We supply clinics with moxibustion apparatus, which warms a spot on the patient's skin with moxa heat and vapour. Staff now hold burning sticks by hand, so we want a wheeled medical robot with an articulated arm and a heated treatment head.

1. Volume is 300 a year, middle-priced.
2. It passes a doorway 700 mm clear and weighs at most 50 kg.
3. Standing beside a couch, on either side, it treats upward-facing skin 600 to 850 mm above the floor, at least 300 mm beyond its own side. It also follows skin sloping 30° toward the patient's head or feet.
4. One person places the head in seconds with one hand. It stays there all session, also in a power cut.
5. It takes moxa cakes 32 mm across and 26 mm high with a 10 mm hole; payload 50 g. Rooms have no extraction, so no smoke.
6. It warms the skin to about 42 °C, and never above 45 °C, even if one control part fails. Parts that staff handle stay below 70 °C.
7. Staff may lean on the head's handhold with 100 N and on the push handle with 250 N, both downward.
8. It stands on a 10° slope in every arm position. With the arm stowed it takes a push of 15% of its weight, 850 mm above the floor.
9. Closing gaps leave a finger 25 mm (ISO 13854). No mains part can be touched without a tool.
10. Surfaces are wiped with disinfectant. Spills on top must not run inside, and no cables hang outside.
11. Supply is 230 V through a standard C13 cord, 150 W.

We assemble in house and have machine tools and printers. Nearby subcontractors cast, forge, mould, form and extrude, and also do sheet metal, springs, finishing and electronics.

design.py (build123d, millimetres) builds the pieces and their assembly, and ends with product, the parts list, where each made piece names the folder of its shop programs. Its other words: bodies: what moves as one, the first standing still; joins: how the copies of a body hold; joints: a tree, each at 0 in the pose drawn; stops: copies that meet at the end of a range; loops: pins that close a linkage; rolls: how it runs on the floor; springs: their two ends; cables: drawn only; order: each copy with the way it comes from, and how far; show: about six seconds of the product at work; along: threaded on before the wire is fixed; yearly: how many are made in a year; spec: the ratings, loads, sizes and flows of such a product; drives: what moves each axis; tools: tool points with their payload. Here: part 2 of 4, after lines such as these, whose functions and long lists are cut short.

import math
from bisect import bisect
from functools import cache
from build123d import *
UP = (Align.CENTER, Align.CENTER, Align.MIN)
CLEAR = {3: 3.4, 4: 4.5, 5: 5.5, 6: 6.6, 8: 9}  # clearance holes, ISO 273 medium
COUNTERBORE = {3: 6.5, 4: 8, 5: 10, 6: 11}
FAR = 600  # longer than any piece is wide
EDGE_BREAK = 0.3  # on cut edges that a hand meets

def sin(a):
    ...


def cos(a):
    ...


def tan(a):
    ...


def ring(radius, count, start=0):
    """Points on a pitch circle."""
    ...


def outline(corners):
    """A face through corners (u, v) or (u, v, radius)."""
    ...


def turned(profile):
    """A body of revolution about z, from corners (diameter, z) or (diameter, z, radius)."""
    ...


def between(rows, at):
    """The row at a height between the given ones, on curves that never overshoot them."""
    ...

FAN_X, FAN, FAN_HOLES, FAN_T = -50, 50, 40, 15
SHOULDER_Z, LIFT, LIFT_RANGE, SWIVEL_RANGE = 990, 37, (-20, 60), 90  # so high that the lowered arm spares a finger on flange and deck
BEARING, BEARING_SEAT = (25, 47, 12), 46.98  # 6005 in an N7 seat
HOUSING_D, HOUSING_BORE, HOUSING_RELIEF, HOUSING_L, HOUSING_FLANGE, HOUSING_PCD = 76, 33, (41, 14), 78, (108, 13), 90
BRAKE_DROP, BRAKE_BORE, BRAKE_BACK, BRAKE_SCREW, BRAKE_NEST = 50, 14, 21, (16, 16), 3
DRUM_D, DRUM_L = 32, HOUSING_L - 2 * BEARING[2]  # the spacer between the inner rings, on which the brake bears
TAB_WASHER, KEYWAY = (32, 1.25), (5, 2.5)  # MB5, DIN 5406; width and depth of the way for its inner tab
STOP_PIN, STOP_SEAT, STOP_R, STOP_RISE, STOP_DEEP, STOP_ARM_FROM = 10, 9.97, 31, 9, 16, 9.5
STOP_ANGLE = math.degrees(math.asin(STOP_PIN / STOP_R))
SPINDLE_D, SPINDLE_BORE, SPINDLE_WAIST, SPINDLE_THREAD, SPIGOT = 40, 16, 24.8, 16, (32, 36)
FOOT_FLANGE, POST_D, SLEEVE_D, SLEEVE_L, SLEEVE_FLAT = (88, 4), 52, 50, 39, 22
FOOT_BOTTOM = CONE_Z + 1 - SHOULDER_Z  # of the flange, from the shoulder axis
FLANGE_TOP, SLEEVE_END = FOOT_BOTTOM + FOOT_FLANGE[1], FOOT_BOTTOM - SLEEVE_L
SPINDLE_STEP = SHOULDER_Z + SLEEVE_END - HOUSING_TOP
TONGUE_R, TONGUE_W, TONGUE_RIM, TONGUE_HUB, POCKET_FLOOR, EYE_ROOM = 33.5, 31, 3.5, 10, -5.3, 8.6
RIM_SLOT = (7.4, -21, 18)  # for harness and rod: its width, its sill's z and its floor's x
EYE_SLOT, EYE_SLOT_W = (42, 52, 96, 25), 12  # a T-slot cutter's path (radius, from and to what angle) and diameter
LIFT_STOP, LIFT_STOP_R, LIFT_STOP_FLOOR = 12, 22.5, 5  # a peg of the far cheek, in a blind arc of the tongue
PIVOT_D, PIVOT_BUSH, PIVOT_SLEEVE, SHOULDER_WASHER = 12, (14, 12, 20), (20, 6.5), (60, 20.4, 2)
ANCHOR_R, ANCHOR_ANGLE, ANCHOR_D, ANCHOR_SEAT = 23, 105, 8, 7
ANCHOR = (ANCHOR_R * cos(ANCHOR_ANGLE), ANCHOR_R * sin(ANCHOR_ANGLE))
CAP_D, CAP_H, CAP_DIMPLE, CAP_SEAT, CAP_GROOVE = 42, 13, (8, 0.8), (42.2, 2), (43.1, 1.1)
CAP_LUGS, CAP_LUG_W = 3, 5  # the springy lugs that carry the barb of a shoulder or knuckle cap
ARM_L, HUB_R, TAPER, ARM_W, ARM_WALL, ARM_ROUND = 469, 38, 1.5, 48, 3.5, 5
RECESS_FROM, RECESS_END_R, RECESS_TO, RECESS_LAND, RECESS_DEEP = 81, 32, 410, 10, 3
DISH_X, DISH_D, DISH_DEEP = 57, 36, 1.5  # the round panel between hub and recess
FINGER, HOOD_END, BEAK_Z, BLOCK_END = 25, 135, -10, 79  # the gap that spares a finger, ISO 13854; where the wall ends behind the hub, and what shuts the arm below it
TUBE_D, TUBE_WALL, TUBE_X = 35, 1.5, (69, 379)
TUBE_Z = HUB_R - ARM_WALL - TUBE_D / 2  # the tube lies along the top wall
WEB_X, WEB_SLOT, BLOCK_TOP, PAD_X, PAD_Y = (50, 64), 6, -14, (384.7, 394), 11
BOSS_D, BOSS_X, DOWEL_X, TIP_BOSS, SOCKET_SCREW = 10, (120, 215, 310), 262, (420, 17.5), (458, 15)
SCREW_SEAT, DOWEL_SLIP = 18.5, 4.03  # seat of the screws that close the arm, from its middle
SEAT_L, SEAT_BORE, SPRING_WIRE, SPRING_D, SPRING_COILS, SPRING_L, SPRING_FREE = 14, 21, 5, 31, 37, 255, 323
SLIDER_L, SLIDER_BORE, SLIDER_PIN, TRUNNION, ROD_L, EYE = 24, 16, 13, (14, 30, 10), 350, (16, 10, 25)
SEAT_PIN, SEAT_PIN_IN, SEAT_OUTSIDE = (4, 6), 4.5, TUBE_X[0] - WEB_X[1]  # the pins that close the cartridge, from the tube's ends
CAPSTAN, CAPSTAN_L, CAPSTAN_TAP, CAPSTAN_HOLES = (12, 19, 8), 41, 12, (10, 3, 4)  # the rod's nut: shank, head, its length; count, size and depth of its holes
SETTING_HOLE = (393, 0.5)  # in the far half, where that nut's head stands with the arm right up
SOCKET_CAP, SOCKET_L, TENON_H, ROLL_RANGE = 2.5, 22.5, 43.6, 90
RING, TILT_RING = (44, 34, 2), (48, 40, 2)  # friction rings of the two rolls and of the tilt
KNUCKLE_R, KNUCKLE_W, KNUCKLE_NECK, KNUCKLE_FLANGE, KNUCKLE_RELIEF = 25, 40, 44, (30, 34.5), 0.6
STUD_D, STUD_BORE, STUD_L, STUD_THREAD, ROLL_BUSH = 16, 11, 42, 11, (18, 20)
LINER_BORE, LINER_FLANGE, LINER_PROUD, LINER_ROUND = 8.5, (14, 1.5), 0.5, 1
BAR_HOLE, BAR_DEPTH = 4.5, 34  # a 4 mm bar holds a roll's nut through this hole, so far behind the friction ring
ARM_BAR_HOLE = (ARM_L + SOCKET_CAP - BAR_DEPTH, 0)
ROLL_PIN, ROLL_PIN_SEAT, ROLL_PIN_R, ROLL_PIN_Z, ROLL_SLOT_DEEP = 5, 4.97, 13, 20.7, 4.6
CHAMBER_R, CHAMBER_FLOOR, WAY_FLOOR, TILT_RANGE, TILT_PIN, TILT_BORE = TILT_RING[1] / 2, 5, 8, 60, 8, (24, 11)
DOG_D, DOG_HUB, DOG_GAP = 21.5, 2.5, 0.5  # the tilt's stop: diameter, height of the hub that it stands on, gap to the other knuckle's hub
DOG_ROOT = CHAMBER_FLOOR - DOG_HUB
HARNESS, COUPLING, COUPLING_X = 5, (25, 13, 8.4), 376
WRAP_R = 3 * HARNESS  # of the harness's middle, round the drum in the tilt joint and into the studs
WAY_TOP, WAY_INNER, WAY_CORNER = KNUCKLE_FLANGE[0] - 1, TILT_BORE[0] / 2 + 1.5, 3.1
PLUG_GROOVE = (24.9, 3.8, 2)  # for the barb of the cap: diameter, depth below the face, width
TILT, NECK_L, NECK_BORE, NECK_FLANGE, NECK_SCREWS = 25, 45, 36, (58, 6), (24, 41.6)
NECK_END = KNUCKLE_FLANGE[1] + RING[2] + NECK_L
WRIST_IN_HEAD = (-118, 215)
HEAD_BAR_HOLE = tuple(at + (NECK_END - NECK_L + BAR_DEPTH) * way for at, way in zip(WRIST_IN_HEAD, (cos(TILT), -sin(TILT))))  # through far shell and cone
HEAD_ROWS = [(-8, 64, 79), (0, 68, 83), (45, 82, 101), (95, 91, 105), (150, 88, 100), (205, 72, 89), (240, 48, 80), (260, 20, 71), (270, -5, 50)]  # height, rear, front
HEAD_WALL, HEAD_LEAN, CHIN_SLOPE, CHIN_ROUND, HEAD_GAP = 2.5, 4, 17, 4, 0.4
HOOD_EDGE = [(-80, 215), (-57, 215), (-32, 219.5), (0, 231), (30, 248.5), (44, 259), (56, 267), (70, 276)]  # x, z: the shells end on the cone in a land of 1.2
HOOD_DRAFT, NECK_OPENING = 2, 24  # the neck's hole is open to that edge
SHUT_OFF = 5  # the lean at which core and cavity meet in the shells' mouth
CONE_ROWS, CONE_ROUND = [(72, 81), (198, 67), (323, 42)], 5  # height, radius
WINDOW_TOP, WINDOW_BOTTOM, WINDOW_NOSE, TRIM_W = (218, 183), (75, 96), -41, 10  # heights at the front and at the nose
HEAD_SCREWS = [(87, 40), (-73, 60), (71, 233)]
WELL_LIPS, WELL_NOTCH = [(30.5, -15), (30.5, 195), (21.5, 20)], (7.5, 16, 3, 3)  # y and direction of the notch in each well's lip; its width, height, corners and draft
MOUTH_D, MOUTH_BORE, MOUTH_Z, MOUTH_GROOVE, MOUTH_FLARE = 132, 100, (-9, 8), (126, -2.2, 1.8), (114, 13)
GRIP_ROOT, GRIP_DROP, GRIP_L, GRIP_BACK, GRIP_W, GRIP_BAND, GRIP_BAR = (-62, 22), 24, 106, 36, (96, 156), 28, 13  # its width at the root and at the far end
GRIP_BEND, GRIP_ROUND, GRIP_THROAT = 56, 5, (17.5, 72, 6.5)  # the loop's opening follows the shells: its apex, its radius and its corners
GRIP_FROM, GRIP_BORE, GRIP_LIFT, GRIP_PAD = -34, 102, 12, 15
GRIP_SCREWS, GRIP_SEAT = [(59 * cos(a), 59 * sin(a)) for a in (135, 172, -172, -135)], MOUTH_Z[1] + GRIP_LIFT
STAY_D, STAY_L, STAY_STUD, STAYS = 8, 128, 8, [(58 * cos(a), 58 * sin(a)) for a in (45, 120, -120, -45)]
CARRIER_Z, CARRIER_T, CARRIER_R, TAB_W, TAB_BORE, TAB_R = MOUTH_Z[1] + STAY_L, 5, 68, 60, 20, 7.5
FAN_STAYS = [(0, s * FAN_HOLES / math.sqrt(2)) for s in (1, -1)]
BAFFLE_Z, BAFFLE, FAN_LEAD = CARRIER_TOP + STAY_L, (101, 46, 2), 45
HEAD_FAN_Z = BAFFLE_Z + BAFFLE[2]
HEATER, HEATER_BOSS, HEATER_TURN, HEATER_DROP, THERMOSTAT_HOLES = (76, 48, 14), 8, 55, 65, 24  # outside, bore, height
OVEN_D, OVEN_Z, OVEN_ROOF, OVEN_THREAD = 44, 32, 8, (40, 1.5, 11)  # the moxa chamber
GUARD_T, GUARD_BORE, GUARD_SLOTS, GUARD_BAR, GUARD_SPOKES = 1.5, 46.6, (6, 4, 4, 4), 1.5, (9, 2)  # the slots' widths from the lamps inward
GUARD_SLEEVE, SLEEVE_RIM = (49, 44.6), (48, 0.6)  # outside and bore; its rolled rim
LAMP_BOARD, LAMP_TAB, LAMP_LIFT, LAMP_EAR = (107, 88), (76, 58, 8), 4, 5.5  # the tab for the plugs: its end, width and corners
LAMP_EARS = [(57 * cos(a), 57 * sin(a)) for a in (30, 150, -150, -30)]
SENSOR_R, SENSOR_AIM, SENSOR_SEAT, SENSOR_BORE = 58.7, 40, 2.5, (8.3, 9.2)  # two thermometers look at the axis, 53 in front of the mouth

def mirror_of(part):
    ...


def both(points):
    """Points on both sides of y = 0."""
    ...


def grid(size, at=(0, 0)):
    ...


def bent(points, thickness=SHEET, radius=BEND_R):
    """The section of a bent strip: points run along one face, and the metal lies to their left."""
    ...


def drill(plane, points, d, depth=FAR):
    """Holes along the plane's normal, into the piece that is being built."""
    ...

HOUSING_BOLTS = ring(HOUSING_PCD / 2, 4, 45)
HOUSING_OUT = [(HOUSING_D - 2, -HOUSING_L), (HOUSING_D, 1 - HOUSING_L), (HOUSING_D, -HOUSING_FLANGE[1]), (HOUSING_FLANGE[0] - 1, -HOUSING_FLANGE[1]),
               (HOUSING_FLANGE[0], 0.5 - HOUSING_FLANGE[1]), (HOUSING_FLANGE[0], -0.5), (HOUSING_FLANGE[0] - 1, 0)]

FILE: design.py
HOUSING_END = [(BEARING[1] + 1, 0), (BEARING_SEAT, -0.5), (BEARING_SEAT, -BEARING[2]), (HOUSING_RELIEF[0], -BEARING[2]), (HOUSING_RELIEF[0], -HOUSING_RELIEF[1]), (HOUSING_BORE, -HOUSING_RELIEF[1])]
HOUSING_IN = HOUSING_END + [(d, -HOUSING_L - z) for d, z in HOUSING_END[::-1]]
STOP_PINS = [(STOP_R * cos(a), STOP_R * sin(a)) for a in (90 - SWIVEL_RANGE - STOP_ANGLE, 90 + SWIVEL_RANGE + STOP_ANGLE)]


def make_swivel_housing():
    with BuildPart() as housing:
        add(turned(HOUSING_OUT + HOUSING_IN))
        add(drill(Plane.XY.offset(-HOUSING_FLANGE[1]), HOUSING_BOLTS, CLEAR[6]), mode=Mode.SUBTRACT)
        add(drill(Plane.XY.offset(-STOP_DEEP), STOP_PINS, STOP_SEAT), mode=Mode.SUBTRACT)
        add(drill(Plane.YZ, [(0, -BRAKE_DROP)], BRAKE_BORE), mode=Mode.SUBTRACT)
        add(drill(Plane.YZ.offset(BRAKE_BACK), [(0, -BRAKE_DROP)], BRAKE_SCREW[0]), mode=Mode.SUBTRACT)  # M16
    return housing.part


PAD_OUT = [(BRAKE_BORE - 0.8, DRUM_D / 2), (BRAKE_BORE - 0.04, DRUM_D / 2 + 0.4), (BRAKE_BORE - 0.04, BRAKE_BACK), (6, BRAKE_BACK), (6, BRAKE_BACK + 4)]


def make_brake_pad():
    """z counts from the spindle's axis; the pip centres the disc springs."""
    return turned([(0, PAD_OUT[0][1]), *PAD_OUT, (0, PAD_OUT[-1][1])])


DRUM_OUT = [(DRUM_D - 1, 0), (DRUM_D, 0.5), (DRUM_D, DRUM_L - 0.5), (DRUM_D - 1, DRUM_L)]
DRUM_IN = [(BEARING[0] + 1.1, DRUM_L), (BEARING[0] + 0.1, DRUM_L - 0.5), (BEARING[0] + 0.1, 0.5), (BEARING[0] + 1.1, 0)]


def make_bearing_spacer():
    """As long as the housing's shoulders are apart, so that the nut's 8 kN clamp the inner rings and pass no ball."""
    return turned(DRUM_OUT + DRUM_IN)


SPINDLE_END, SPINDLE_TOP, SPINDLE_SEAT = -HOUSING_L - SPINDLE_THREAD, SPINDLE_STEP + SPIGOT[1], BEARING[0]
SPINDLE_OUT = [(SPINDLE_SEAT - 2.4, SPINDLE_END), (SPINDLE_SEAT, SPINDLE_END + 1.2), (SPINDLE_SEAT, BEARING[2] + 2 - HOUSING_L), (SPINDLE_WAIST, BEARING[2] + 3 - HOUSING_L),
               (SPINDLE_WAIST, -BEARING[2] - 3), (SPINDLE_SEAT, -BEARING[2] - 2), (SPINDLE_SEAT, 0), (31, 0), (31, 2), (SPINDLE_D - 1, 2), (SPINDLE_D, 2.5),
               (SPINDLE_D, SPINDLE_STEP - 0.5), (SPINDLE_D - 1, SPINDLE_STEP), (SPIGOT[0] - 0.03, SPINDLE_STEP), (SPIGOT[0] - 0.03, SPINDLE_TOP - 1), (SPIGOT[0] - 2, SPINDLE_TOP)]


def make_spindle():
    """z counts from the upper bearing's top; M25 x 1.5 at the lower end."""
    with BuildPart() as spindle:
        add(turned(SPINDLE_OUT + [(SPINDLE_BORE + 2, SPINDLE_TOP), (SPINDLE_BORE, SPINDLE_TOP - 1), (SPINDLE_BORE, SPINDLE_END + 1), (SPINDLE_BORE + 2, SPINDLE_END)]))
        add(drill(Plane.XZ.offset(-SPINDLE_D), [(0, SPINDLE_STEP + SPIGOT[1] / 2)], 5), mode=Mode.SUBTRACT)
        add(drill(Plane.XZ.offset(-SPINDLE_D), [(0, STOP_RISE)], STOP_SEAT, SPINDLE_D), mode=Mode.SUBTRACT)
        with BuildSketch(Plane.YZ.offset(SPINDLE_SEAT / 2 - KEYWAY[1])):
            with Locations((0, SPINDLE_END)):
                SlotCenterToCenter(2 * SPINDLE_THREAD, KEYWAY[0], rotation=90)
        extrude(amount=KEYWAY[1] + 1, mode=Mode.SUBTRACT)
    return spindle.part


FOOT_OUT = [(SLEEVE_D - 2, SLEEVE_END), (SLEEVE_D, SLEEVE_END + 1), (SLEEVE_D, FOOT_BOTTOM), (FOOT_FLANGE[0], FOOT_BOTTOM), (FOOT_FLANGE[0], FOOT_BOTTOM + 1.5),
            (FOOT_FLANGE[0] - 12, FLANGE_TOP), (POST_D, FLANGE_TOP)]
FOOT_BORE_END, FOOT_BLANK = -29, 75
FOOT_NECK = [(FOOT_BLANK, TONGUE_R), (FOOT_BLANK, -10), (POST_D, -32)]  # as turned, before the tongue is milled
FOOT_IN = [(0, FOOT_BORE_END + 0.3 * SPINDLE_BORE), (SPINDLE_BORE, FOOT_BORE_END), (SPINDLE_BORE, SLEEVE_END + SPIGOT[1] + 1), (SPIGOT[0], SLEEVE_END + SPIGOT[1] + 1),
           (SPIGOT[0], SLEEVE_END + 1), (SPIGOT[0] + 2, SLEEVE_END)]


def arc_slot(radius, start, end, width):
    with BuildSketch(mode=Mode.PRIVATE) as slot:
        with BuildLine():
            arc = CenterArc((0, 0), radius, start, end - start)
        SlotArc(arc, width)
    return slot.sketch


def lift_slot(out=0):
    """The arc whose ends stop the arm's peg, grown by out."""
    return arc_slot(LIFT_STOP_R, 180.5 + LIFT_RANGE[0], 179.5 + LIFT_RANGE[1], LIFT_STOP + 0.4 + 2 * out)


def tongue_face():
    with BuildSketch(mode=Mode.PRIVATE) as face:
        Circle(TONGUE_R)
        Rectangle(POST_D, -FLANGE_TOP, align=(Align.CENTER, Align.MAX))
        fillet(face.vertices().filter_by_position(Axis.Y, -TONGUE_R, -1), 8.5)
    return face.sketch


def tongue_pocket():
    """Room for the balancer's eye and for the harness, between the pivot's hub and the rim."""
    inside, bore, stop = TONGUE_R - TONGUE_RIM, SPINDLE_BORE / 2, lift_slot(3)
    way = outline([(-bore, -35), (bore, -35), (bore + 16, -17), (-bore, -17)])
    with BuildSketch(mode=Mode.PRIVATE) as face:
        Circle(inside)
        split(bisect_by=Plane.YZ.offset(ANCHOR[0]))
        add(way)
        with Locations(ANCHOR):
            Circle(EYE_ROOM)
        Circle(TONGUE_HUB, mode=Mode.SUBTRACT)
        add(stop, mode=Mode.SUBTRACT)
        offset(amount=-4.2)
        offset(amount=4.2)
    return face.sketch


def make_arm_foot():
    """The origin lies on the shoulder axis. The tongue fills the arm's hub, and what shows of the slot in its rim is too narrow for a finger."""
    tongue, pocket, stop, eye = tongue_face(), tongue_pocket(), lift_slot(), arc_slot(*EYE_SLOT)
    wide, sill, deep = RIM_SLOT
    screw = (0, SLEEVE_END + SPIGOT[1] / 2)
    with BuildPart() as foot:
        with BuildSketch(Plane.XZ):
            add(tongue)
        extrude(amount=TONGUE_W / 2, both=True)
        add(turned([(0, TONGUE_R), *FOOT_NECK, FOOT_OUT[-1], (0, FLANGE_TOP)]), mode=Mode.INTERSECT)
        add(turned(FOOT_OUT + [(0, FLANGE_TOP), (0, SLEEVE_END)]))
        add(turned(FOOT_IN + [(0, SLEEVE_END)]), mode=Mode.SUBTRACT)
        for face, floor, high in ((pocket, POCKET_FLOOR, TONGUE_W), (stop, LIFT_STOP_FLOOR, TONGUE_W), (eye, POCKET_FLOOR, EYE_SLOT_W)):
            extrude(Plane.XZ.offset(-floor) * face, high, dir=(0, 1, 0), mode=Mode.SUBTRACT)
        with BuildSketch(Plane.YZ.offset(deep)):
            with Locations((0, sill + TONGUE_R)):
                SlotOverall(2 * TONGUE_R, wide, rotation=90)
        extrude(amount=TONGUE_R, mode=Mode.SUBTRACT)
        for point, d in (((0, 0), PIVOT_BUSH[0]), (ANCHOR, ANCHOR_SEAT), (screw, CLEAR[5])):
            add(drill(Plane.XZ.offset(-SLEEVE_D), [point], d), mode=Mode.SUBTRACT)
        for start in (SLEEVE_FLAT, -SLEEVE_FLAT - 10):
            add(drill(Plane.XZ.offset(start), [screw], COUNTERBORE[5], 10), mode=Mode.SUBTRACT)
    return foot.part


# ---------------------------------------------------------------- arm
def half_depth(x):
    return HUB_R / cos(TAPER) - x * tan(TAPER)


def on_tube(x, z):
    """A point of the arm, given along and across the spring tube."""
    return x * cos(TAPER) + z * sin(TAPER), z * cos(TAPER) - x * sin(TAPER)


ARM_SCREWS = [(BLOCK_END - 8, BLOCK_TOP - 6), *(on_tube(x, TUBE_Z - (TUBE_D + BOSS_D) / 2) for x in BOSS_X), *both([TIP_BOSS])]
ARM_DOWELS = [(BLOCK_END - 6, BLOCK_TOP - 15), on_tube(DOWEL_X, TUBE_Z - (TUBE_D + BOSS_D) / 2)]
ARM_MOUTHS = [([ARM_SCREWS[0], *both([TIP_BOSS, SOCKET_SCREW])], COUNTERBORE[4], ARM_W / 2), (ARM_SCREWS[1:-2], COUNTERBORE[4], ARM_W / 2 - RECESS_DEEP),
              ([ARM_BAR_HOLE], BAR_HOLE, ARM_W / 2)]  # the open holes of the far half: places, diameter, y
CUTTER = 3.2  # inside corners of the arm's pockets
CHEEK = ARM_W / 2 - CAP_SEAT[1]  # where the pivot's head bears


def arm_face(inset=0, length=ARM_L):
    r, tip = HUB_R - inset, half_depth(length) - inset / cos(TAPER)
    with BuildSketch(mode=Mode.PRIVATE) as face:
        with BuildLine():
            Polyline((r * sin(TAPER), -r * cos(TAPER)), (length, -tip), (length, tip), (r * sin(TAPER), r * cos(TAPER)))
            ThreePointArc((r * sin(TAPER), r * cos(TAPER)), (-r, 0), (r * sin(TAPER), -r * cos(TAPER)))
        make_face()
    return face.sketch


def notch_edge(z, out=0):
    """A point of the notch under the hub: its end stays a finger's width from the post when the arm is right down."""
    return (POST_D / 2 + FINGER + out + z * sin(LIFT_RANGE[0])) / cos(LIFT_RANGE[0]), z


@cache
def arm_pockets(side):
    """The hollow of an arm half: (outline, depth) of each pocket, the shallow ones first. A beak reaches from the notch to the tongue's rim and shuts the hollow.
    A pad in the near half keeps the spring cartridge on the web; the far half has the stop peg."""
    def strip(x0, x1):
        return outline([on_tube(x0, -FAR), on_tube(x1, -FAR), on_tube(x1, FAR), on_tube(x0, FAR)])

    beak_top, beyond = BEAK_Z + ARM_WALL, 2 * HUB_R
    mouth = outline([(0, 0), (beyond * cos(HOOD_END), beyond * sin(HOOD_END)), (-beyond, -beyond), notch_edge(-beyond), (*notch_edge(BEAK_Z), CUTTER), (0, BEAK_Z)])
    beak = outline([(0, beak_top), (*notch_edge(beak_top, ARM_WALL), CUTTER), notch_edge(BLOCK_TOP, ARM_WALL), (BLOCK_END, BLOCK_TOP, CUTTER), (BLOCK_END, -beyond), (0, -beyond)])
    hollow, web, pad = arm_face(ARM_WALL, ARM_L + 20), strip(*WEB_X), strip(*PAD_X)
    pockets = []
    for stays, depth in [([beak], WEB_SLOT)] + ([([beak, web], PAD_Y), ([beak, web, pad], TUBE_D / 2)] if side < 0 else [([beak, web], TUBE_D / 2)]):
        with BuildSketch(mode=Mode.PRIVATE) as pocket:
            add(hollow)
            add(stays, mode=Mode.SUBTRACT)
            Circle(HUB_R - ARM_WALL)
            add(mouth)
            with Locations(both([TIP_BOSS])):
                Circle(BOSS_D / 2, mode=Mode.SUBTRACT)
            with Locations(both([(TIP_BOSS[0], TIP_BOSS[1] + BOSS_D)])):
                Rectangle(BOSS_D, 2 * BOSS_D, mode=Mode.SUBTRACT)
            corners = [v for v in pocket.vertices() if WEB_X[0] - 3 < v.X < ARM_L and abs(abs(v.Y) - half_depth(v.X) + ARM_WALL) < 0.1]
            corners += [v for v in pocket.vertices() for point in ((WEB_X[0], beak_top), (WEB_X[1], BLOCK_TOP)) if math.dist((v.X, v.Y), point) < 2]
            fillet(corners, CUTTER)
            fillet(pocket.vertices().sort_by_distance((TONGUE_R, BEAK_Z, 0))[:2], 1.5)
            with Locations(ARM_SCREWS[1:-2] + ARM_DOWELS[1:]):
                Circle(BOSS_D / 2, mode=Mode.SUBTRACT)
            if side > 0 and depth > WEB_SLOT:
                with Locations((-LIFT_STOP_R, 0)):
                    Circle(LIFT_STOP / 2, mode=Mode.SUBTRACT)
        pockets.append((pocket.sketch, depth))
    return pockets


def recess_face(inset=0):
    """The long recess in the arm's side; its walls slope at 45 degrees."""
    edge = lambda x: half_depth(x) - RECESS_LAND - inset / cos(TAPER)
    start, end = RECESS_FROM - RECESS_END_R, RECESS_TO - inset
    with BuildSketch(mode=Mode.PRIVATE) as face:
        Polygon((start, -edge(start)), (end, -edge(end)), (end, edge(end)), (start, edge(start)), align=None)
        with Locations((start, 0)):
            Circle(RECESS_END_R + inset, mode=Mode.SUBTRACT)
        fillet(face.vertices(), 8 - inset)
    return face.sketch


def dowel_slot():
    """In the far half, the second dowel only sets the angle."""
    with BuildSketch(mode=Mode.PRIVATE) as face:
        with Locations(ARM_DOWELS[1]):
            SlotCenterToCenter(1, DOWEL_SLIP + 0.02)
    return face.sketch


def arm_half(side):
    """The near (-1) or far (1) half; x runs along the arm from the shoulder axis. The mill breaks the edges of joint face and cheek."""
    at = lambda y: Plane.XZ.offset(-side * y)
    out, face, pockets, recess = Vector(0, side, 0), arm_face(), arm_pockets(side), (recess_face(), recess_face(RECESS_DEEP))
    slot = dowel_slot()
    with BuildPart() as half:
        extrude(at(0) * face, ARM_W / 2, dir=out)
        rim = half.faces().sort_by(Axis((0, 0, 0), out))[-1].edges()
        fillet([e for e in rim if e.center().X < ARM_L - 1], ARM_ROUND)
        for pocket, depth in pockets:
            extrude(at(0) * pocket, depth, dir=out, mode=Mode.SUBTRACT)
        loft([at(ARM_W / 2) * recess[0].face(), at(ARM_W / 2 - RECESS_DEEP) * recess[1].face()], ruled=True, mode=Mode.SUBTRACT)
        with Locations(Plane((DISH_X, side * ARM_W / 2, 0), z_dir=-out)):
            Cone(DISH_D / 2, DISH_D / 2 - DISH_DEEP, DISH_DEEP, align=UP, mode=Mode.SUBTRACT)
        holes = [([(0, 0)], PIVOT_D if side < 0 else PIVOT_SLEEVE[0], 0, ARM_W), ([(0, 0)], CAP_SEAT[0], CHEEK, ARM_W), ([(0, 0)], CAP_GROOVE[0], CHEEK, CHEEK + CAP_GROOVE[1])]
        if side < 0:
            holes += [(ARM_SCREWS, 4, 0, 13), (ARM_DOWELS, 4, 0, 9)]
        else:
            holes += [(ARM_SCREWS + both([SOCKET_SCREW]), CLEAR[4], 0, ARM_W), (ARM_SCREWS, COUNTERBORE[4], SCREW_SEAT, ARM_W),
                      (both([SOCKET_SCREW]), COUNTERBORE[4], ARM_W / 2 - 2.5, ARM_W), (ARM_DOWELS[:1], DOWEL_SLIP, 0, 9), ([SETTING_HOLE], TILT_BORE[0], TUBE_D / 2, ARM_W),
                      ([ARM_BAR_HOLE], BAR_HOLE, TUBE_D / 2, ARM_W)]
            extrude(at(0) * slot, 8.5, dir=out, mode=Mode.SUBTRACT)
        for points, d, start, end in holes:
            add(drill(at(end if side > 0 else start), points, d, end - start), mode=Mode.SUBTRACT)
        for points, d, y in ARM_MOUTHS * (side > 0):
            with Locations([Plane((x, y - 2 * EDGE_BREAK, z), z_dir=out) for x, z in points]):
                Cone(d / 2 - EDGE_BREAK, d - EDGE_BREAK, d / 2, align=UP, mode=Mode.SUBTRACT)
    return half.part


def make_near_arm_half():
    return arm_half(-1)


def make_far_arm_half():
    return arm_half(1)


def tube(outside, bore, length):
    with BuildPart(mode=Mode.PRIVATE) as sleeve:
        Cylinder(outside / 2, length, align=UP)
        Cylinder(bore / 2, length, align=UP, mode=Mode.SUBTRACT)
    return sleeve.part


PIVOT_L, PIVOT_THREAD, PIVOT_HOLES = 2 * CHEEK + 11.5, 9, ring(7.5, 2)
PIVOT_OUT = [(21, -4), (22, -3.5), (22, 0), (PIVOT_D - 0.04, 0), (PIVOT_D - 0.04, PIVOT_L - 1), (PIVOT_D - 2, PIVOT_L)]


def make_shoulder_pin():  # M12 x 1, and two holes for a pin spanner
    with BuildPart() as pin:
        add(turned([(0, -4), *PIVOT_OUT, (0, PIVOT_L)]))
        add(drill(Plane.XY.offset(-4), PIVOT_HOLES, 3, 2.5), mode=Mode.SUBTRACT)
    return pin.part


SLEEVE_OUT = [(PIVOT_SLEEVE[0] - 1, 0), (PIVOT_SLEEVE[0] - 0.04, 0.5), (PIVOT_SLEEVE[0] - 0.04, PIVOT_SLEEVE[1] - 0.5), (PIVOT_SLEEVE[0] - 1, PIVOT_SLEEVE[1])]


def make_shoulder_sleeve():  # slides in the far cheek, so that the disc springs press the tongue on to the friction washer
    return turned(SLEEVE_OUT + [(PIVOT_D, PIVOT_SLEEVE[1]), (PIVOT_D, 0)])


CAP_OUT = [(CAP_D - 0.4, -CAP_SEAT[1]), (CAP_D + 0.8, -1.4), (CAP_D + 0.8, -1.25), (CAP_D, -0.85), (CAP_D, 0), (CAP_D - 2, CAP_H, 5)]
CAP_BORES = [(32, CAP_H - 2), (38.5, 7)]


def lug_gaps(d):
    """What lies between a cap's lugs, within a circle."""
    with BuildSketch(mode=Mode.PRIVATE) as gaps:
        Circle(d / 2)
        with PolarLocations(d / 2, CAP_LUGS):
            Rectangle(d, CAP_LUG_W, mode=Mode.SUBTRACT)
    return gaps.sketch


def make_shoulder_cap():  # the barbs on its lugs snap behind the lip of the seat
    (inner, top), (outer, step) = CAP_BORES
    d, floor = CAP_DIMPLE[0], CAP_H - CAP_DIMPLE[1]
    gaps = lug_gaps(CAP_GROOVE[0])
    with BuildPart() as cap:
        add(turned([*CAP_OUT, (d, CAP_H), (d, floor), (0, floor), (0, top), (inner, top), (inner, step), (outer, step), (outer, CAP_OUT[0][1])]))
        extrude(gaps, CAP_OUT[0][1], dir=(0, 0, 1), mode=Mode.SUBTRACT)
    return cap.part


def make_shoulder_friction_washer():
    return tube(*SHOULDER_WASHER)


# ---------------------------------------------------------------- balancer
ANCHOR_L, ANCHOR_TOP = -2 * POCKET_FLOOR, TUBE_D / 2 - 1 - POCKET_FLOOR  # the head ends 1 short of the far cheek, which keeps it in
ANCHOR_OUT = [(ANCHOR_SEAT - 0.8, -10), (ANCHOR_SEAT + 0.04, -9), (ANCHOR_SEAT + 0.04, 0), (ANCHOR_D - 0.04, 0), (ANCHOR_D - 0.04, ANCHOR_L), (12, ANCHOR_L),
              (12, ANCHOR_TOP - 0.5), (11, ANCHOR_TOP)]


def make_anchor_pin():
    return turned([(0, -10), *ANCHOR_OUT, (0, ANCHOR_OUT[-1][1])])


def eye_face():
    with BuildSketch(mode=Mode.PRIVATE) as face:
        Circle(EYE[0] / 2)
        Rectangle(EYE[2], EYE[1], align=(Align.MIN, Align.CENTER))
        fillet(face.vertices().filter_by_position(Axis.X, 1, EYE[0]), 4.5)
    return face.sketch


def make_rod_eye():
    with BuildPart() as eye:
        extrude(eye_face(), EYE[1] / 2, both=True)
        Hole(ANCHOR_D / 2 + 1)
        add(drill(Plane.YZ.offset(EYE[2] - 15), [(0, 0)], 6), mode=Mode.SUBTRACT)
    return eye.part


TUBE_BORE = TUBE_D - 2 * TUBE_WALL
SEAT_OUT = [(27, 0), (28, 0.5), (28, 3.5), (TUBE_D - 0.4, 3.5), (TUBE_D - 0.4, SEAT_OUTSIDE), (TUBE_BORE - 0.2, SEAT_OUTSIDE), (TUBE_BORE - 0.2, SEAT_L - 0.4), (TUBE_BORE - 1, SEAT_L)]
TUBE_PINS = [SEAT_PIN_IN, TUBE_X[1] - TUBE_X[0] - SEAT_PIN_IN]


def make_spring_seat():
    """One is pinned into each end of the tube: the spring stands on the first, and the second stops the slider when the rod is slack."""
    with BuildPart() as seat:
        add(turned(SEAT_OUT + [(SEAT_BORE, SEAT_L), (SEAT_BORE, 0)]))
        add(drill(Plane.XZ.offset(-TUBE_D), [(0, SEAT_OUTSIDE + SEAT_PIN_IN)], SEAT_PIN[0]), mode=Mode.SUBTRACT)
    return seat.part


def make_spring_tube():
    with BuildPart() as guide:
        add(tube(TUBE_D, TUBE_BORE, TUBE_X[1] - TUBE_X[0]))
        add(drill(Plane.XZ.offset(-TUBE_D), [(0, z) for z in TUBE_PINS], SEAT_PIN[0]), mode=Mode.SUBTRACT)
    return guide.part


def make_balance_spring():
    return tube(SPRING_D, SPRING_D - 2 * SPRING_WIRE, SPRING_L)


SLIDER_OUT = [(TUBE_BORE - 1.1, 0), (TUBE_BORE - 0.3, 0.4), (TUBE_BORE - 0.3, SLIDER_L - 0.4), (TUBE_BORE - 1.1, SLIDER_L)]


def make_slider():
    with BuildPart() as slider:
        add(turned(SLIDER_OUT + [(SLIDER_BORE, SLIDER_L), (SLIDER_BORE, 0)]))
        add(drill(Plane.XZ.offset(-TUBE_D), [(0, SLIDER_PIN)], TRUNNION[0]), mode=Mode.SUBTRACT)
    return slider.part


TRUNNION_OUT = [(TRUNNION[0] - 3, -TRUNNION[1] / 2 + 0.5), (TRUNNION[0] - 0.08, 2 - TRUNNION[1] / 2), (TRUNNION[0] - 0.08, TRUNNION[1] / 2 - 2), (TRUNNION[0] - 3, TRUNNION[1] / 2 - 0.5)]


def make_trunnion():
    """The rod passes along x; its nut bears on either spot face."""
    with BuildPart() as trunnion:
        add(turned([(0, TRUNNION_OUT[0][1]), *TRUNNION_OUT, (0, TRUNNION_OUT[-1][1])]))
        add(drill(Plane.YZ.offset(-10), [(0, 0)], CLEAR[6]), mode=Mode.SUBTRACT)
        for start in (TRUNNION[2] / 2, -TRUNNION[2] / 2 - 5):
            add(drill(Plane.YZ.offset(start), [(0, 0)], 15, 5), mode=Mode.SUBTRACT)
    return trunnion.part


CAPSTAN_OUT = [(CAPSTAN[0] - 1, 0), (CAPSTAN[0], 0.5), (CAPSTAN[0], CAPSTAN_L - CAPSTAN[2]), (CAPSTAN[1] - 1, CAPSTAN_L - CAPSTAN[2]), (CAPSTAN[1], CAPSTAN_L - CAPSTAN[2] + 0.5),
               (CAPSTAN[1], CAPSTAN_L - 0.5), (CAPSTAN[1] - 1, CAPSTAN_L)]
CAPSTAN_ROW = CAPSTAN_L - CAPSTAN[2] / 2 - 0.5


def make_rod_nut():
    """M6. A 3 mm bar turns it through the setting hole: five turns tighter add 50 N, five turns back hand the spring to the cartridge."""
    count, d, depth = CAPSTAN_HOLES
    with BuildPart() as nut:
        add(turned(CAPSTAN_OUT + [(CLEAR[6], CAPSTAN_L), (CLEAR[6], CAPSTAN_TAP), (6, CAPSTAN_TAP), (6, 0)]))
        for x, y in ring(CAPSTAN[1] / 2 - depth, count):
            add(drill(Plane((x, y, CAPSTAN_ROW), z_dir=(x, y, 0)), [(0, 0)], d, depth + 1), mode=Mode.SUBTRACT)
    return nut.part


# ---------------------------------------------------------------- wrist
def roll_slot():
    """The arc in which the stop pin runs; its middle lies on -y."""
    return arc_slot(ROLL_PIN_R, -89 - ROLL_RANGE, ROLL_RANGE - 91, ROLL_PIN + 0.4)


SOCKET_H = 2 * half_depth(ARM_L)


def make_wrist_socket():
    """z points out of the arm, from the face that bears the friction ring; x is the arm's depth."""
    slot = roll_slot()
    with BuildPart() as socket:
        with BuildSketch():
            RectangleRounded(SOCKET_H, ARM_W, ARM_ROUND)
        extrude(amount=-SOCKET_CAP)
        chamfer(socket.faces().sort_by(Axis.Z)[-1].edges(), EDGE_BREAK)
        with BuildSketch():
            RectangleRounded(TENON_H, TUBE_D, 2)
        extrude(amount=-SOCKET_L)
        Hole(ROLL_BUSH[0] / 2)
        extrude(slot, -ROLL_SLOT_DEEP, dir=(0, 0, 1), mode=Mode.SUBTRACT)
        along = SOCKET_SCREW[0] - ARM_L - SOCKET_CAP
        add(drill(Plane.XZ.offset(-TUBE_D / 2), [(s * SOCKET_SCREW[1], along) for s in (-1, 1)], 4, 10), mode=Mode.SUBTRACT)
    return socket.part


NECK_OUT = [(RING[0] - 1, 0), (RING[0], -0.5), (RING[0], NECK_FLANGE[1] - NECK_L), (NECK_FLANGE[0], NECK_FLANGE[1] - NECK_L), (NECK_FLANGE[0], 0.5 - NECK_L), (NECK_FLANGE[0] - 1, -NECK_L)]
NECK_IN = [(NECK_BORE, -NECK_L), (NECK_BORE, -SOCKET_L), (ROLL_BUSH[0], -SOCKET_L), (ROLL_BUSH[0], 0)]
NECK_HOLES = grid(NECK_SCREWS[::-1])


def make_neck():
    slot = roll_slot()
    with BuildPart() as neck:
        add(turned(NECK_OUT + NECK_IN))
        extrude(slot, -ROLL_SLOT_DEEP, dir=(0, 0, 1), mode=Mode.SUBTRACT)
        add(drill(Plane.XY.offset(-NECK_L), NECK_HOLES, 4, NECK_FLANGE[1]), mode=Mode.SUBTRACT)
        add(drill(Plane.XZ, [(0, -BAR_DEPTH)], BAR_HOLE), mode=Mode.SUBTRACT)
    return neck.part


STUD_END = KNUCKLE_FLANGE[1] + STUD_L
KNUCKLE_OUT = [(STUD_D - 1.6, STUD_END), (STUD_D - 0.04, STUD_END - 0.8), (STUD_D - 0.04, KNUCKLE_FLANGE[1] + 1.2), (RING[1] - 0.2, KNUCKLE_FLANGE[1] + 1.2),
               (RING[1] - 0.2, KNUCKLE_FLANGE[1]), (RING[0], KNUCKLE_FLANGE[1]), (RING[0], KNUCKLE_FLANGE[0])]
KNUCKLE_FACE = TILT_RING[2] / 2 - 0.5  # from the middle plane to the rim round the friction ring


def knuckle_face():
    with BuildSketch(mode=Mode.PRIVATE) as face:
        Circle(KNUCKLE_R)
        Rectangle(KNUCKLE_NECK, KNUCKLE_FLANGE[0], align=(Align.CENTER, Align.MIN))
        fillet(face.vertices().filter_by_position(Axis.Y, 1, KNUCKLE_R), 8)
    return face.sketch


def dog_face():
    """The stop: it meets its like on the other knuckle at both ends of the tilt."""
    reach = [(DOG_D * sin(a), -DOG_D * cos(a)) for a in (TILT_RANGE / 2 - 90, 0, 90 - TILT_RANGE / 2)]
    with BuildSketch(mode=Mode.PRIVATE) as face:
        Circle(DOG_D / 2)
        Polygon((0, 0), *reach, align=None, mode=Mode.INTERSECT)
    return face.sketch


def cable_way():
    """A trumpet from the stud's bore into the chamber, which leads the harness under the friction ring."""
    wall = WRAP_R - HARNESS / 2
    with BuildSketch(mode=Mode.PRIVATE) as face:
        with Locations((0, KNUCKLE_FLANGE[0])):
            Rectangle(2 * wall, KNUCKLE_FLANGE[0] - CHAMBER_R / 2, align=(Align.CENTER, Align.MAX))
        Circle(CHAMBER_R - 0.2)
        split(bisect_by=Plane.XZ, keep=Keep.BOTTOM)
        with Locations([(s * (STUD_BORE / 2 + 0.2 + wall), WAY_TOP) for s in (-1, 1)]):
            Circle(wall, mode=Mode.SUBTRACT)
        Circle(WAY_INNER, mode=Mode.SUBTRACT)
        offset(amount=-WAY_CORNER)
        offset(amount=WAY_CORNER)
    return face.sketch


def make_knuckle():
    """Two of these make the tilt joint. The stud, M16 x 1, points along z; the cheek lies on -y."""
    at = Plane.XZ.offset
    cheek, dog, way = knuckle_face(), dog_face(), cable_way()
    with BuildPart() as knuckle:
        extrude(at(KNUCKLE_FACE) * cheek, KNUCKLE_W / 2 - KNUCKLE_FACE, dir=(0, -1, 0))
        add(Pos(0, 0, KNUCKLE_FLANGE[0] - KNUCKLE_RELIEF) * tube(2 * RING[0], RING[0], 2), mode=Mode.SUBTRACT)
        add(drill(at(0), [(0, 0)], TILT_RING[0] + 0.2, TILT_RING[2] / 2), mode=Mode.SUBTRACT)
        add(drill(at(0), [(0, 0)], 2 * CHAMBER_R, CHAMBER_FLOOR), mode=Mode.SUBTRACT)
        extrude(at(0) * way, WAY_FLOOR, dir=(0, -1, 0), mode=Mode.SUBTRACT)
        with BuildSketch(at(CHAMBER_FLOOR)):
            Circle(DOG_D / 2)
        extrude(amount=DOG_HUB, dir=(0, 1, 0))
        extrude(at(DOG_ROOT) * dog, 2 * DOG_ROOT - DOG_GAP, dir=(0, 1, 0))
        add(turned([(0, STUD_END - STUD_BORE / 2 - 0.6), (STUD_BORE + 1.2, STUD_END), *KNUCKLE_OUT, (0, KNUCKLE_FLANGE[0])]))
        add(drill(Plane.XY.offset(WAY_TOP - 2), [(0, 0)], STUD_BORE), mode=Mode.SUBTRACT)
        add(drill(at(-KNUCKLE_W), [(0, 0)], TILT_PIN), mode=Mode.SUBTRACT)
        add(drill(at(KNUCKLE_W / 2 - TILT_BORE[1]), [(0, 0)], TILT_BORE[0]), mode=Mode.SUBTRACT)
        add(drill(at(KNUCKLE_W / 2 - sum(PLUG_GROOVE[1:])), [(0, 0)], PLUG_GROOVE[0], PLUG_GROOVE[2]), mode=Mode.SUBTRACT)
        add(drill(Plane.XY.offset(ROLL_PIN_Z), [(0, -ROLL_PIN_R)], ROLL_PIN_SEAT), mode=Mode.SUBTRACT)
    return knuckle.part

LINER_END, LINER_TOP = KNUCKLE_FLANGE[0] - LINER_PROUD, STUD_END + LINER_FLANGE[1]
LINER_OUT = [(STUD_BORE - 0.3, LINER_END), (STUD_BORE + 0.1, LINER_END + 1), (STUD_BORE + 0.1, STUD_END), (LINER_FLANGE[0], STUD_END), (LINER_FLANGE[0], LINER_TOP)]
LINER_IN = [(LINER_BORE, LINER_TOP, LINER_ROUND), (LINER_BORE, LINER_END, LINER_ROUND)]


def make_stud_liner():  # the harness slides and twists in it; both its rounded mouths stand out of the metal
    return turned(LINER_OUT + LINER_IN)


def make_friction_ring():
    return tube(*RING)


def make_tilt_friction_ring():
    return tube(*TILT_RING)


ROLLER = (2 * WRAP_R - HARNESS, DOG_D + 0.5, 2 * CHAMBER_FLOOR - 0.4)


def make_cable_drum():  # turns loose round the stops, keeps the harness out of them and sets its bend
    return tube(*ROLLER)


TILT_SEAT = KNUCKLE_W / 2 - TILT_BORE[1]
TILT_PIN_L, TILT_HOLES = 2 * TILT_SEAT + 10, ring(6, 2)
TILT_PIN_OUT = [(18, -4), (19, -3.5), (19, 0), (TILT_PIN - 0.04, 0), (TILT_PIN - 0.04, TILT_PIN_L - 0.7), (TILT_PIN - 1.4, TILT_PIN_L)]


def make_tilt_pin():  # M8 x 1, and two holes for a pin spanner
    with BuildPart() as pin:
        add(turned([(0, -4), *TILT_PIN_OUT, (0, TILT_PIN_L)]))
        add(drill(Plane.XY.offset(-4), TILT_HOLES, 3, 2.5), mode=Mode.SUBTRACT)
    return pin.part


PLUG_OUT = [(TILT_BORE[0] + by, z) for by, z in ((-0.6, -5.5), (0.6, -4.5), (0.6, -4.2), (-0.2, -PLUG_GROOVE[1]), (-0.2, 0), (4, 0), (4, 0.6), (2, 1.6))]
PLUG_BORE = 21.5


def make_knuckle_cap():  # the barbs on its lugs snap into the knuckle's groove
    gaps = lug_gaps(PLUG_GROOVE[0])
    with BuildPart() as cap:
        add(turned([(0, 0), (PLUG_BORE, 0), (PLUG_BORE, PLUG_OUT[0][1]), *PLUG_OUT, (0, PLUG_OUT[-1][1])]))
        extrude(gaps, PLUG_OUT[0][1], dir=(0, 0, 1), mode=Mode.SUBTRACT)
    return cap.part


# ---------------------------------------------------------------- head
NECK_PLANE = Plane((WRIST_IN_HEAD[0], 0, WRIST_IN_HEAD[1]), x_dir=(sin(TILT), 0, cos(TILT)), z_dir=(cos(TILT), 0, -sin(TILT)))  # z runs into the head


@cache
def egg(wall=0.0):
    """The near half of the head's outer body; with wall, the room inside it."""
    low, high, past = HEAD_ROWS[0][0], HEAD_ROWS[-1][0] - 1.6 * wall, 1 if wall else 0
    sections = []
    for z in (low + (high - low) * k / 24 for k in range(25)):
        row, above, below = (between(HEAD_ROWS, z + dz) for dz in (0, 1, -1))
        rear, front = (r - wall * math.hypot(1, (a - b) / 2) for r, a, b in zip(row, above, below))
        middle, radius = (front - rear) / 2, math.hypot((front + rear) / 2, HEAD_LEAN)
        half = math.sqrt(radius ** 2 - (HEAD_LEAN - past) ** 2)
        ends = (middle - half, past, z), (middle + half, past, z)
        sections.append(Wire([Edge.make_three_point_arc(ends[0], (middle, HEAD_LEAN - radius, z), ends[1]), Edge.make_line(*ends[::-1])]))
    lip, rise = MOUTH_GROOVE[1] + 0.2 + wall / cos(CHIN_SLOPE), 60 * tan(CHIN_SLOPE)
    chin = turned([(0, lip - 3 * tan(CHIN_SLOPE)), (MOUTH_GROOVE[0] - 6, lip - 3 * tan(CHIN_SLOPE)), (MOUTH_GROOVE[0] + 120, lip + rise), (MOUTH_GROOVE[0] + 120, FAR), (0, FAR)])
    body = Solid.make_loft(sections) & Rot(0, 0, 90) * chin
    crease = [e for e in body.edges() if e.center().Y < -MOUTH_D / 4 and lip < e.center().Z < lip + rise]
    return body.fillet(CHIN_ROUND - wall, crease)


@cache
def bullet(out=0.0, below=0.0):
    """The body of the head's cone, grown by out."""
    (z0, r0), (z1, r1), (z2, r2) = CONE_ROWS
    with BuildPart(mode=Mode.PRIVATE) as body:
        with BuildSketch(Plane.XZ) as section:
            with BuildLine():
                ThreePointArc((r0 + out, z0), (r1 + out, z1), (r2 + 0.75 * out, z2 + out))
                Polyline((r2 + 0.75 * out, z2 + out), (0, z2 + out), (0, z0 - below), *([(r0 + out, z0 - below)] if below else []), (r0 + out, z0))
            make_face()
            fillet(section.vertices().sort_by_distance((r2, z2, 0))[0], CONE_ROUND + out)
        revolve(axis=Axis.Z)
    return body.part.rotate(Axis.Z, 90)


def window(out):
    """The C-shaped opening of the near shell, grown by out; it widens outward, for draft."""
    front, radius = 110, (WINDOW_TOP[1] - WINDOW_BOTTOM[1]) / 2
    with BuildPart(mode=Mode.PRIVATE) as opening:
        for y in (-2, 110):
            by = out + (y - 45) * tan(3)
            corners = [(front, WINDOW_BOTTOM[0] - by), (front, WINDOW_TOP[0] + by), (WINDOW_NOSE - by, WINDOW_TOP[1] + by, radius + by), (WINDOW_NOSE - by, WINDOW_BOTTOM[1] - by, radius + by)]
            with BuildSketch(Plane.XZ.offset(y)):
                add(outline(corners))
        loft(ruled=True)
    return opening.part


GRIP_PLANE = Plane((GRIP_ROOT[0], 0, GRIP_ROOT[1]), x_dir=(-cos(GRIP_DROP), 0, -sin(GRIP_DROP)), z_dir=(-sin(GRIP_DROP), 0, cos(GRIP_DROP)))


GRIP_FLANK = Vector(GRIP_BACK + GRIP_L, (GRIP_W[1] - GRIP_W[0]) / 2, 0)  # along its near side


def grip_notch(out):
    """The slot in the near shell through which the grip passes; it narrows outward, for draft."""
    side, high = GRIP_W[0] / 2 + out, GRIP_BAND / 2 + out
    wide = high + (GRIP_BAR + side) * tan(1)
    section = outline([(-GRIP_BAR, -wide), (-GRIP_BAR, wide), (side, high, GRIP_ROUND), (side, -high, GRIP_ROUND)])
    with BuildPart(mode=Mode.PRIVATE) as notch:
        extrude(Plane.YZ.offset(-GRIP_BACK) * section, 2 * GRIP_BACK, dir=GRIP_FLANK.normalized())
    return GRIP_PLANE * notch.part


def cone_along_y(point, d, start, end, draft):
    """A drafted boss or core pin on the near side, of diameter d at start."""
    return Solid.make_cone(d / 2, d / 2 + (end - start) * tan(draft), end - start, Plane((point[0], -start, point[1]), z_dir=(0, -1, 0)))


def well_notch(point, floor, way):
    """Blunts the lip where a screw's well leaves the steep flank."""
    wide, high, corner, draft = WELL_NOTCH
    half = [(wide / 2, 0, corner), (wide / 2 + high * tan(draft), high)]
    section, out = outline(half + [(-c[0], *c[1:]) for c in half[::-1]]), Vector(cos(way), 0, sin(way))
    with BuildPart(mode=Mode.PRIVATE) as notch:
        extrude(Plane((point[0], -floor, point[1]), x_dir=out.cross(Vector(0, 1, 0)), z_dir=out) * section, high, dir=out)
    return notch.part


def over_hood():
    """What lies above the near shell's upper edge and above the neck; the edge rises outward, for draft."""
    (rear, _), (front, _), top = HOOD_EDGE[0], HOOD_EDGE[-1], CONE_ROWS[-1][0]
    with BuildPart(mode=Mode.PRIVATE) as above:
        with BuildSketch(Plane.XZ.offset(-1)):
            with BuildLine():
                Spline(HOOD_EDGE)
                Polyline(HOOD_EDGE[-1], (front, top), (rear, top), HOOD_EDGE[0])
            make_face()
        extrude(amount=CONE_ROWS[0][1], dir=(0, -cos(HOOD_DRAFT), sin(HOOD_DRAFT)))
        with BuildSketch(NECK_PLANE):
            Rectangle(RING[0], NECK_OPENING, align=(Align.MIN, Align.CENTER))
        extrude(amount=NECK_END)
    return above.part


def mouth_seat(low, high):
    """The near shell's bore in the mouth ring's groove; its ends run out straight to the parting, for draft."""
    r = MOUTH_GROOVE[0] / 2 + 0.2
    with BuildPart(mode=Mode.PRIVATE) as bore:
        with BuildSketch(Plane.XY.offset(low)):
            with BuildLine():
                arc = CenterArc((0, 0), r, 180 + SHUT_OFF, 180 - 2 * SHUT_OFF)
                Polyline(arc @ 1, arc @ 1 + (arc % 1) * r, arc @ 0 - (arc % 0) * r, arc @ 0)
            make_face()
        extrude(amount=high - low, dir=(0, 0, 1))
    return bore.part


@cache
def shell_bodies(screwed):
    """The outer body of a head shell and the room that its core forms, both as for the near side."""
    neck = NECK_PLANE * Solid.make_cylinder(RING[0] / 2 + 0.5, NECK_END - NECK_FLANGE[1])
    above, notches = over_hood(), [well_notch(point, *lip) for point, lip in zip(HEAD_SCREWS * screwed, WELL_LIPS)]
    with BuildPart(mode=Mode.PRIVATE) as outer:
        add(egg())
        add([window(0), *notches], mode=Mode.SUBTRACT)
        for point in HEAD_SCREWS * screwed:
            add(cone_along_y(point, 8.6, HEAD_WALL, 70, 0.6), mode=Mode.SUBTRACT)
            add(cone_along_y(point, 4.5, -1, 5, 0.6), mode=Mode.SUBTRACT)
    with BuildPart(mode=Mode.PRIVATE) as room:
        add(egg(HEAD_WALL))
        for point in HEAD_SCREWS:
            boss = cone_along_y(point, 12.2, 0, 60, 0.6) if screwed else cone_along_y(point, 8.4, 0, 60, 0.55) - cone_along_y(point, 3.6, -1, 61, -0.55)
            add(boss, mode=Mode.SUBTRACT)
        add([bullet(HEAD_GAP), neck, above, grip_notch(0.3), mouth_seat(*MOUTH_Z)])
    return outer.part, room.part


def head_shell(screwed):
    outer, room = shell_bodies(screwed)
    with BuildPart() as shell:
        add(outer)
        add(room, mode=Mode.SUBTRACT)
        if screwed:
            add(drill(Plane.XZ, [HEAD_BAR_HOLE], BAR_HOLE + 1), mode=Mode.SUBTRACT)
    return shell.part


def make_near_head_shell():
    return head_shell(False)


def make_far_head_shell():
    return mirror_of(head_shell(True))


@cache
def make_near_window_trim():
    body, cone, outer, inner = egg(), bullet(HEAD_GAP), window(-0.1), window(-TRIM_W)
    with BuildPart() as trim:
        add(body)
        add(outer, mode=Mode.INTERSECT)
        add([inner, cone], mode=Mode.SUBTRACT)
    return trim.part


def make_far_window_trim():
    return mirror_of(make_near_window_trim())


WELL_FLOOR = HEAD_FAN_Z + FAN_T
CONE_VENTS = [(x, 0, 34 if abs(x) < 10 else 50 if abs(x) < 20 else 36) for x in range(-24, 25, 8)]  # x, y, length


@cache
def cone_bodies():
    """The outer body of the head's cone, and the room that its core forms."""
    top, reach = CONE_ROWS[2][0], NECK_END - NECK_FLANGE[1]
    with BuildPart(mode=Mode.PRIVATE) as slot:  # lets the cone down over the neck
        add(NECK_PLANE * Solid.make_cylinder(RING[0] / 2 + 0.5, reach))
        with BuildSketch(NECK_PLANE):
            Polygon((0, -RING[0] / 2 - 0.5), (0, RING[0] / 2 + 0.5), (-180, RING[0] / 2 + 6), (-180, -RING[0] / 2 - 6), align=None)
        extrude(amount=reach + 60, dir=NECK_PLANE.z_dir)
        with Locations((-30, 0, 0)):
            Box(FAR, FAR, 2 * FAR, align=(Align.MIN, Align.CENTER, Align.CENTER), mode=Mode.SUBTRACT)
    with BuildPart(mode=Mode.PRIVATE) as outer:
        add(bullet())
        with Locations([(*p, WELL_FLOOR + HEAD_WALL) for p in FAN_STAYS]):
            Cone(4.2, 4.7, top - WELL_FLOOR, align=UP, mode=Mode.SUBTRACT)
            Cylinder(CLEAR[4] / 2, 2 * HEAD_WALL, mode=Mode.SUBTRACT)
        with BuildSketch(Plane.XY.offset(top - HEAD_WALL)):
            for x, y, length in CONE_VENTS:
                with Locations((x, y)):
                    SlotOverall(length, 4, rotation=90)
        extrude(amount=2 * HEAD_WALL, mode=Mode.SUBTRACT)
    with BuildPart(mode=Mode.PRIVATE) as room:
        add(bullet(-HEAD_WALL, 1))
        with Locations([(*p, WELL_FLOOR) for p in FAN_STAYS]):
            Cone(6.2, 6.7, top - WELL_FLOOR, align=UP, mode=Mode.SUBTRACT)
        add(slot.part)
    return outer.part, room.part


def make_head_cone():
    outer, room = cone_bodies()
    with BuildPart() as cone:
        add(outer)
        add(room, mode=Mode.SUBTRACT)
        add(drill(Plane.XZ.offset(-FAR), [HEAD_BAR_HOLE], BAR_HOLE + 1), mode=Mode.SUBTRACT)
    return cone.part


def grip_face():
    """The loop as it is cut from plate; x runs out from its root."""
    (root, end), (apex, radius, corner) = GRIP_W, GRIP_THROAT
    loops = [outline([(-GRIP_BACK, t - root / 2), (GRIP_L - t, t - end / 2, GRIP_BEND - t), (GRIP_L - t, end / 2 - t, GRIP_BEND - t), (-GRIP_BACK, root / 2 - t)]) for t in (0, GRIP_BAR)]
    with BuildSketch(mode=Mode.PRIVATE) as opening:
        add(loops[1])
        with Locations((apex - radius, 0)):
            Circle(radius, mode=Mode.SUBTRACT)
        fillet(opening.vertices().group_by(Axis.X)[0], corner)
    with BuildSketch(mode=Mode.PRIVATE) as face:
        add(loops[0])
        add(opening.sketch, mode=Mode.SUBTRACT)
    return face.sketch


def grip_clearance():
    """Seen along the head's axis: what the grip's root leaves free for reflector and stays."""
    with BuildSketch(mode=Mode.PRIVATE) as face:
        Circle(GRIP_BORE / 2)
        Rectangle(-2 * GRIP_FROM, GRIP_W[1])
    return face.sketch


def make_grip():
    """A closed loop whose root passes through the shells, and is screwed to the mouth ring on four spacers."""
    face, clear, level = grip_face(), grip_clearance(), lambda z: Plane(GRIP_PLANE.location.inverse()).offset(z)
    with BuildPart() as grip:
        extrude(face, GRIP_BAND / 2, both=True)
        fillet([e for e in grip.edges() if abs(e.center().Z) > GRIP_BAND / 2 - 0.01 and e.center().X > 1 - GRIP_BACK], GRIP_ROUND)
        extrude(level(0) * clear, FAR / 8, dir=level(0).z_dir, mode=Mode.SUBTRACT)
        add(drill(level(0), [(0, 0)], MOUTH_D, GRIP_SEAT), mode=Mode.SUBTRACT)
        add(drill(level(0), GRIP_SCREWS, CLEAR[4]), mode=Mode.SUBTRACT)
        add(drill(level(GRIP_SEAT + GRIP_PAD), GRIP_SCREWS, COUNTERBORE[5]), mode=Mode.SUBTRACT)
    return grip.part


MOUTH_OUT = [(MOUTH_D - 2, MOUTH_Z[1]), (MOUTH_D - 2, MOUTH_GROOVE[2]), (MOUTH_GROOVE[0], MOUTH_GROOVE[2]), (MOUTH_GROOVE[0], MOUTH_GROOVE[1]), (MOUTH_D, MOUTH_GROOVE[1]), (MOUTH_D, MOUTH_Z[0], 4)]
MOUTH_IN = [(MOUTH_FLARE[0], MOUTH_Z[0]), (MOUTH_BORE, MOUTH_Z[0] + MOUTH_FLARE[1]), (MOUTH_BORE, MOUTH_Z[1])]
MOUTH_TAPS, MOUTH_TAP_DEEP = {5: STAYS, 4: GRIP_SCREWS, 3: LAMP_EARS}, 10.5
SENSOR_PLANES = [Plane((0, s * SENSOR_R, MOUTH_Z[1]), x_dir=(1, 0, 0), z_dir=(0, -s * sin(SENSOR_AIM), -cos(SENSOR_AIM))).offset(SENSOR_SEAT) for s in (-1, 1)]  # z is the line of sight


def make_mouth_ring():
    with BuildPart() as mouth:
        add(turned(MOUTH_OUT + MOUTH_IN))
        for d, points in MOUTH_TAPS.items():
            add(drill(Plane.XY.offset(MOUTH_Z[1] - MOUTH_TAP_DEEP), points, d), mode=Mode.SUBTRACT)
        for seat in SENSOR_PLANES:
            add([drill(seat, [(0, 0)], SENSOR_BORE[0], 20), drill(seat.offset(-10), [(0, 0)], SENSOR_BORE[1], 10)], mode=Mode.SUBTRACT)
    return mouth.part


def eared_disc(tab=False):
    """The outline of the guard; with tab, of the lamp board."""
    with BuildSketch(mode=Mode.PRIVATE) as face:
        Circle(LAMP_BOARD[0] / 2)
        with Locations(LAMP_EARS):
            Circle(LAMP_EAR)
        if tab:
            RectangleRounded(*LAMP_TAB, align=(Align.MIN, Align.CENTER))
        offset(amount=2)
        offset(amount=-2)
    return face.sketch


def make_guard():
    """Its slots stop a finger 40 short of the heater, where ISO 13857 asks 10, and its spokes stand between the lamps. The inner face is left bright, and throws the heat back."""
    disc, radius = eared_disc(), MOUTH_BORE / 2 - 0.5
    with BuildSketch() as slots:
        for width in GUARD_SLOTS:
            Circle(radius)
            Circle(radius - width, mode=Mode.SUBTRACT)
            radius -= width + GUARD_BAR
        with PolarLocations(MOUTH_BORE / 4, GUARD_SPOKES[0]):
            Rectangle(MOUTH_BORE / 2, GUARD_SPOKES[1], mode=Mode.SUBTRACT)
        fillet(slots.vertices(), 1)
    with BuildPart() as guard:
        with BuildSketch():
            add(disc)
            add(slots.sketch, mode=Mode.SUBTRACT)
            Circle(GUARD_BORE / 2, mode=Mode.SUBTRACT)
            with Locations(LAMP_EARS):
                Circle(CLEAR[3] / 2, mode=Mode.SUBTRACT)
        extrude(amount=GUARD_T)
    return guard.part


GUARD_SLEEVE_TOP, GUARD_SPIGOT = OVEN_Z - 2 - MOUTH_Z[1], GUARD_BORE - 0.1
GUARD_SLEEVE_OUT = [(GUARD_SPIGOT, GUARD_T), (GUARD_SLEEVE[0], GUARD_T), (GUARD_SLEEVE[0], GUARD_SLEEVE_TOP)]


def make_guard_sleeve():  # shades the cup's knob, leads the cup to its thread, and keeps fingers from the heater while the cup is out
    (rim, high), bore = SLEEVE_RIM, GUARD_SLEEVE[1]
    return turned([(bore, -high), (rim, -high), (rim, 0), (GUARD_SPIGOT, 0), *GUARD_SLEEVE_OUT, (bore, GUARD_SLEEVE_TOP)])


STAY_OUT = [(4, -STAY_STUD), (5, 0.5 - STAY_STUD), (5, -1.6), (3.8, -1.6), (3.8, 0), (STAY_D, 0), (STAY_D, STAY_L)]


def make_stay():  # M5 stud below, M4 hole above, and a hole for a tommy bar
    with BuildPart() as stay:
        add(turned([(0, -STAY_STUD), *STAY_OUT, (0, STAY_L)]))
        add(drill(Plane.XY.offset(STAY_L - 10), [(0, 0)], 4), mode=Mode.SUBTRACT)
        add(drill(Plane.XZ.offset(-STAY_D), [(0, STAY_L / 2)], 3), mode=Mode.SUBTRACT)
    return stay.part


TAB_CENTRE = NECK_PLANE.offset(NECK_END).origin
TAB_RISE = (TAB_CENTRE.Z - CARRIER_Z) / cos(TILT)  # from the corner of the bend to the neck's axis
TAB_CORNER, TAB_BEND = TAB_CENTRE.X - TAB_RISE * sin(TILT), 90 + TILT
TAB_ROOT = TAB_CORNER + (TAB_R + CARRIER_T) * tan(TAB_BEND / 2)
TAB_L = TAB_RISE + TAB_W / 2
TAB_LINE = [(TAB_CORNER + TAB_L * sin(TILT), CARRIER_Z + TAB_L * cos(TILT)), (TAB_CORNER, CARRIER_Z), (-CARRIER_R / 2, CARRIER_Z)]
HEATER_POSTS, HEATER_LEADS, THERMOSTAT_SCREWS = ring(sum(HEATER[:2]) / 4, 2, HEATER_TURN), ring(sum(HEATER[:2]) / 4, 1, HEATER_TURN - 90), ring(THERMOSTAT_HOLES / 2, 2)


def carrier_face():
    """The flat part of the carrier, without its tapped holes."""
    with BuildSketch(mode=Mode.PRIVATE) as face:
        Circle(CARRIER_R)
        with Locations((TAB_ROOT + CARRIER_T, 0)):
            Rectangle(FAR, FAR, align=(Align.MAX, Align.CENTER), mode=Mode.SUBTRACT)
        with Locations(STAYS + HEATER_POSTS):
            Circle(CLEAR[4] / 2, mode=Mode.SUBTRACT)
        with Locations(both([(0, 10), (0, 48)])):  # air and wires
            SlotOverall(40, 13, mode=Mode.SUBTRACT)
    return face.sketch


def make_head_carrier():
    section = bent(TAB_LINE, CARRIER_T, TAB_R)
    disc, tab = carrier_face(), NECK_PLANE.offset(NECK_END)
    with BuildPart() as carrier:
        with BuildSketch(Plane.XZ):
            add(section)
        extrude(amount=TAB_W / 2, both=True)
        fillet([e for e in carrier.edges() if abs(e.length - CARRIER_T) < 0.01 and e.center().Z > TAB_CENTRE.Z], 8)
        extrude(Plane.XY.offset(CARRIER_Z) * disc, CARRIER_T, dir=(0, 0, 1))
        for points, d in (([(0, 0)], TAB_BORE), (NECK_HOLES, CLEAR[4])):
            add(drill(tab, points, d, CARRIER_T), mode=Mode.SUBTRACT)
        add(drill(Plane.XY.offset(CARRIER_Z), FAN_STAYS, 5, CARRIER_T), mode=Mode.SUBTRACT)
    return carrier.part


def make_fan_baffle():  # shuts the cone round the fan, so that its air goes to the mouth; the fan's lead is laid into the notch
    with BuildPart() as baffle:
        with BuildSketch():
            Circle(BAFFLE[0] / 2)
            for points, d in (([(0, 0)], BAFFLE[1]), (FAN_STAYS, CLEAR[4])):
                with Locations(points):
                    Circle(d / 2, mode=Mode.SUBTRACT)
            with Locations((BAFFLE[0] / 2, 0)):
                SlotCenterToCenter(BAFFLE[0] - 2 * FAN_LEAD, 5, mode=Mode.SUBTRACT)
        extrude(amount=BAFFLE[2])
    return baffle.part
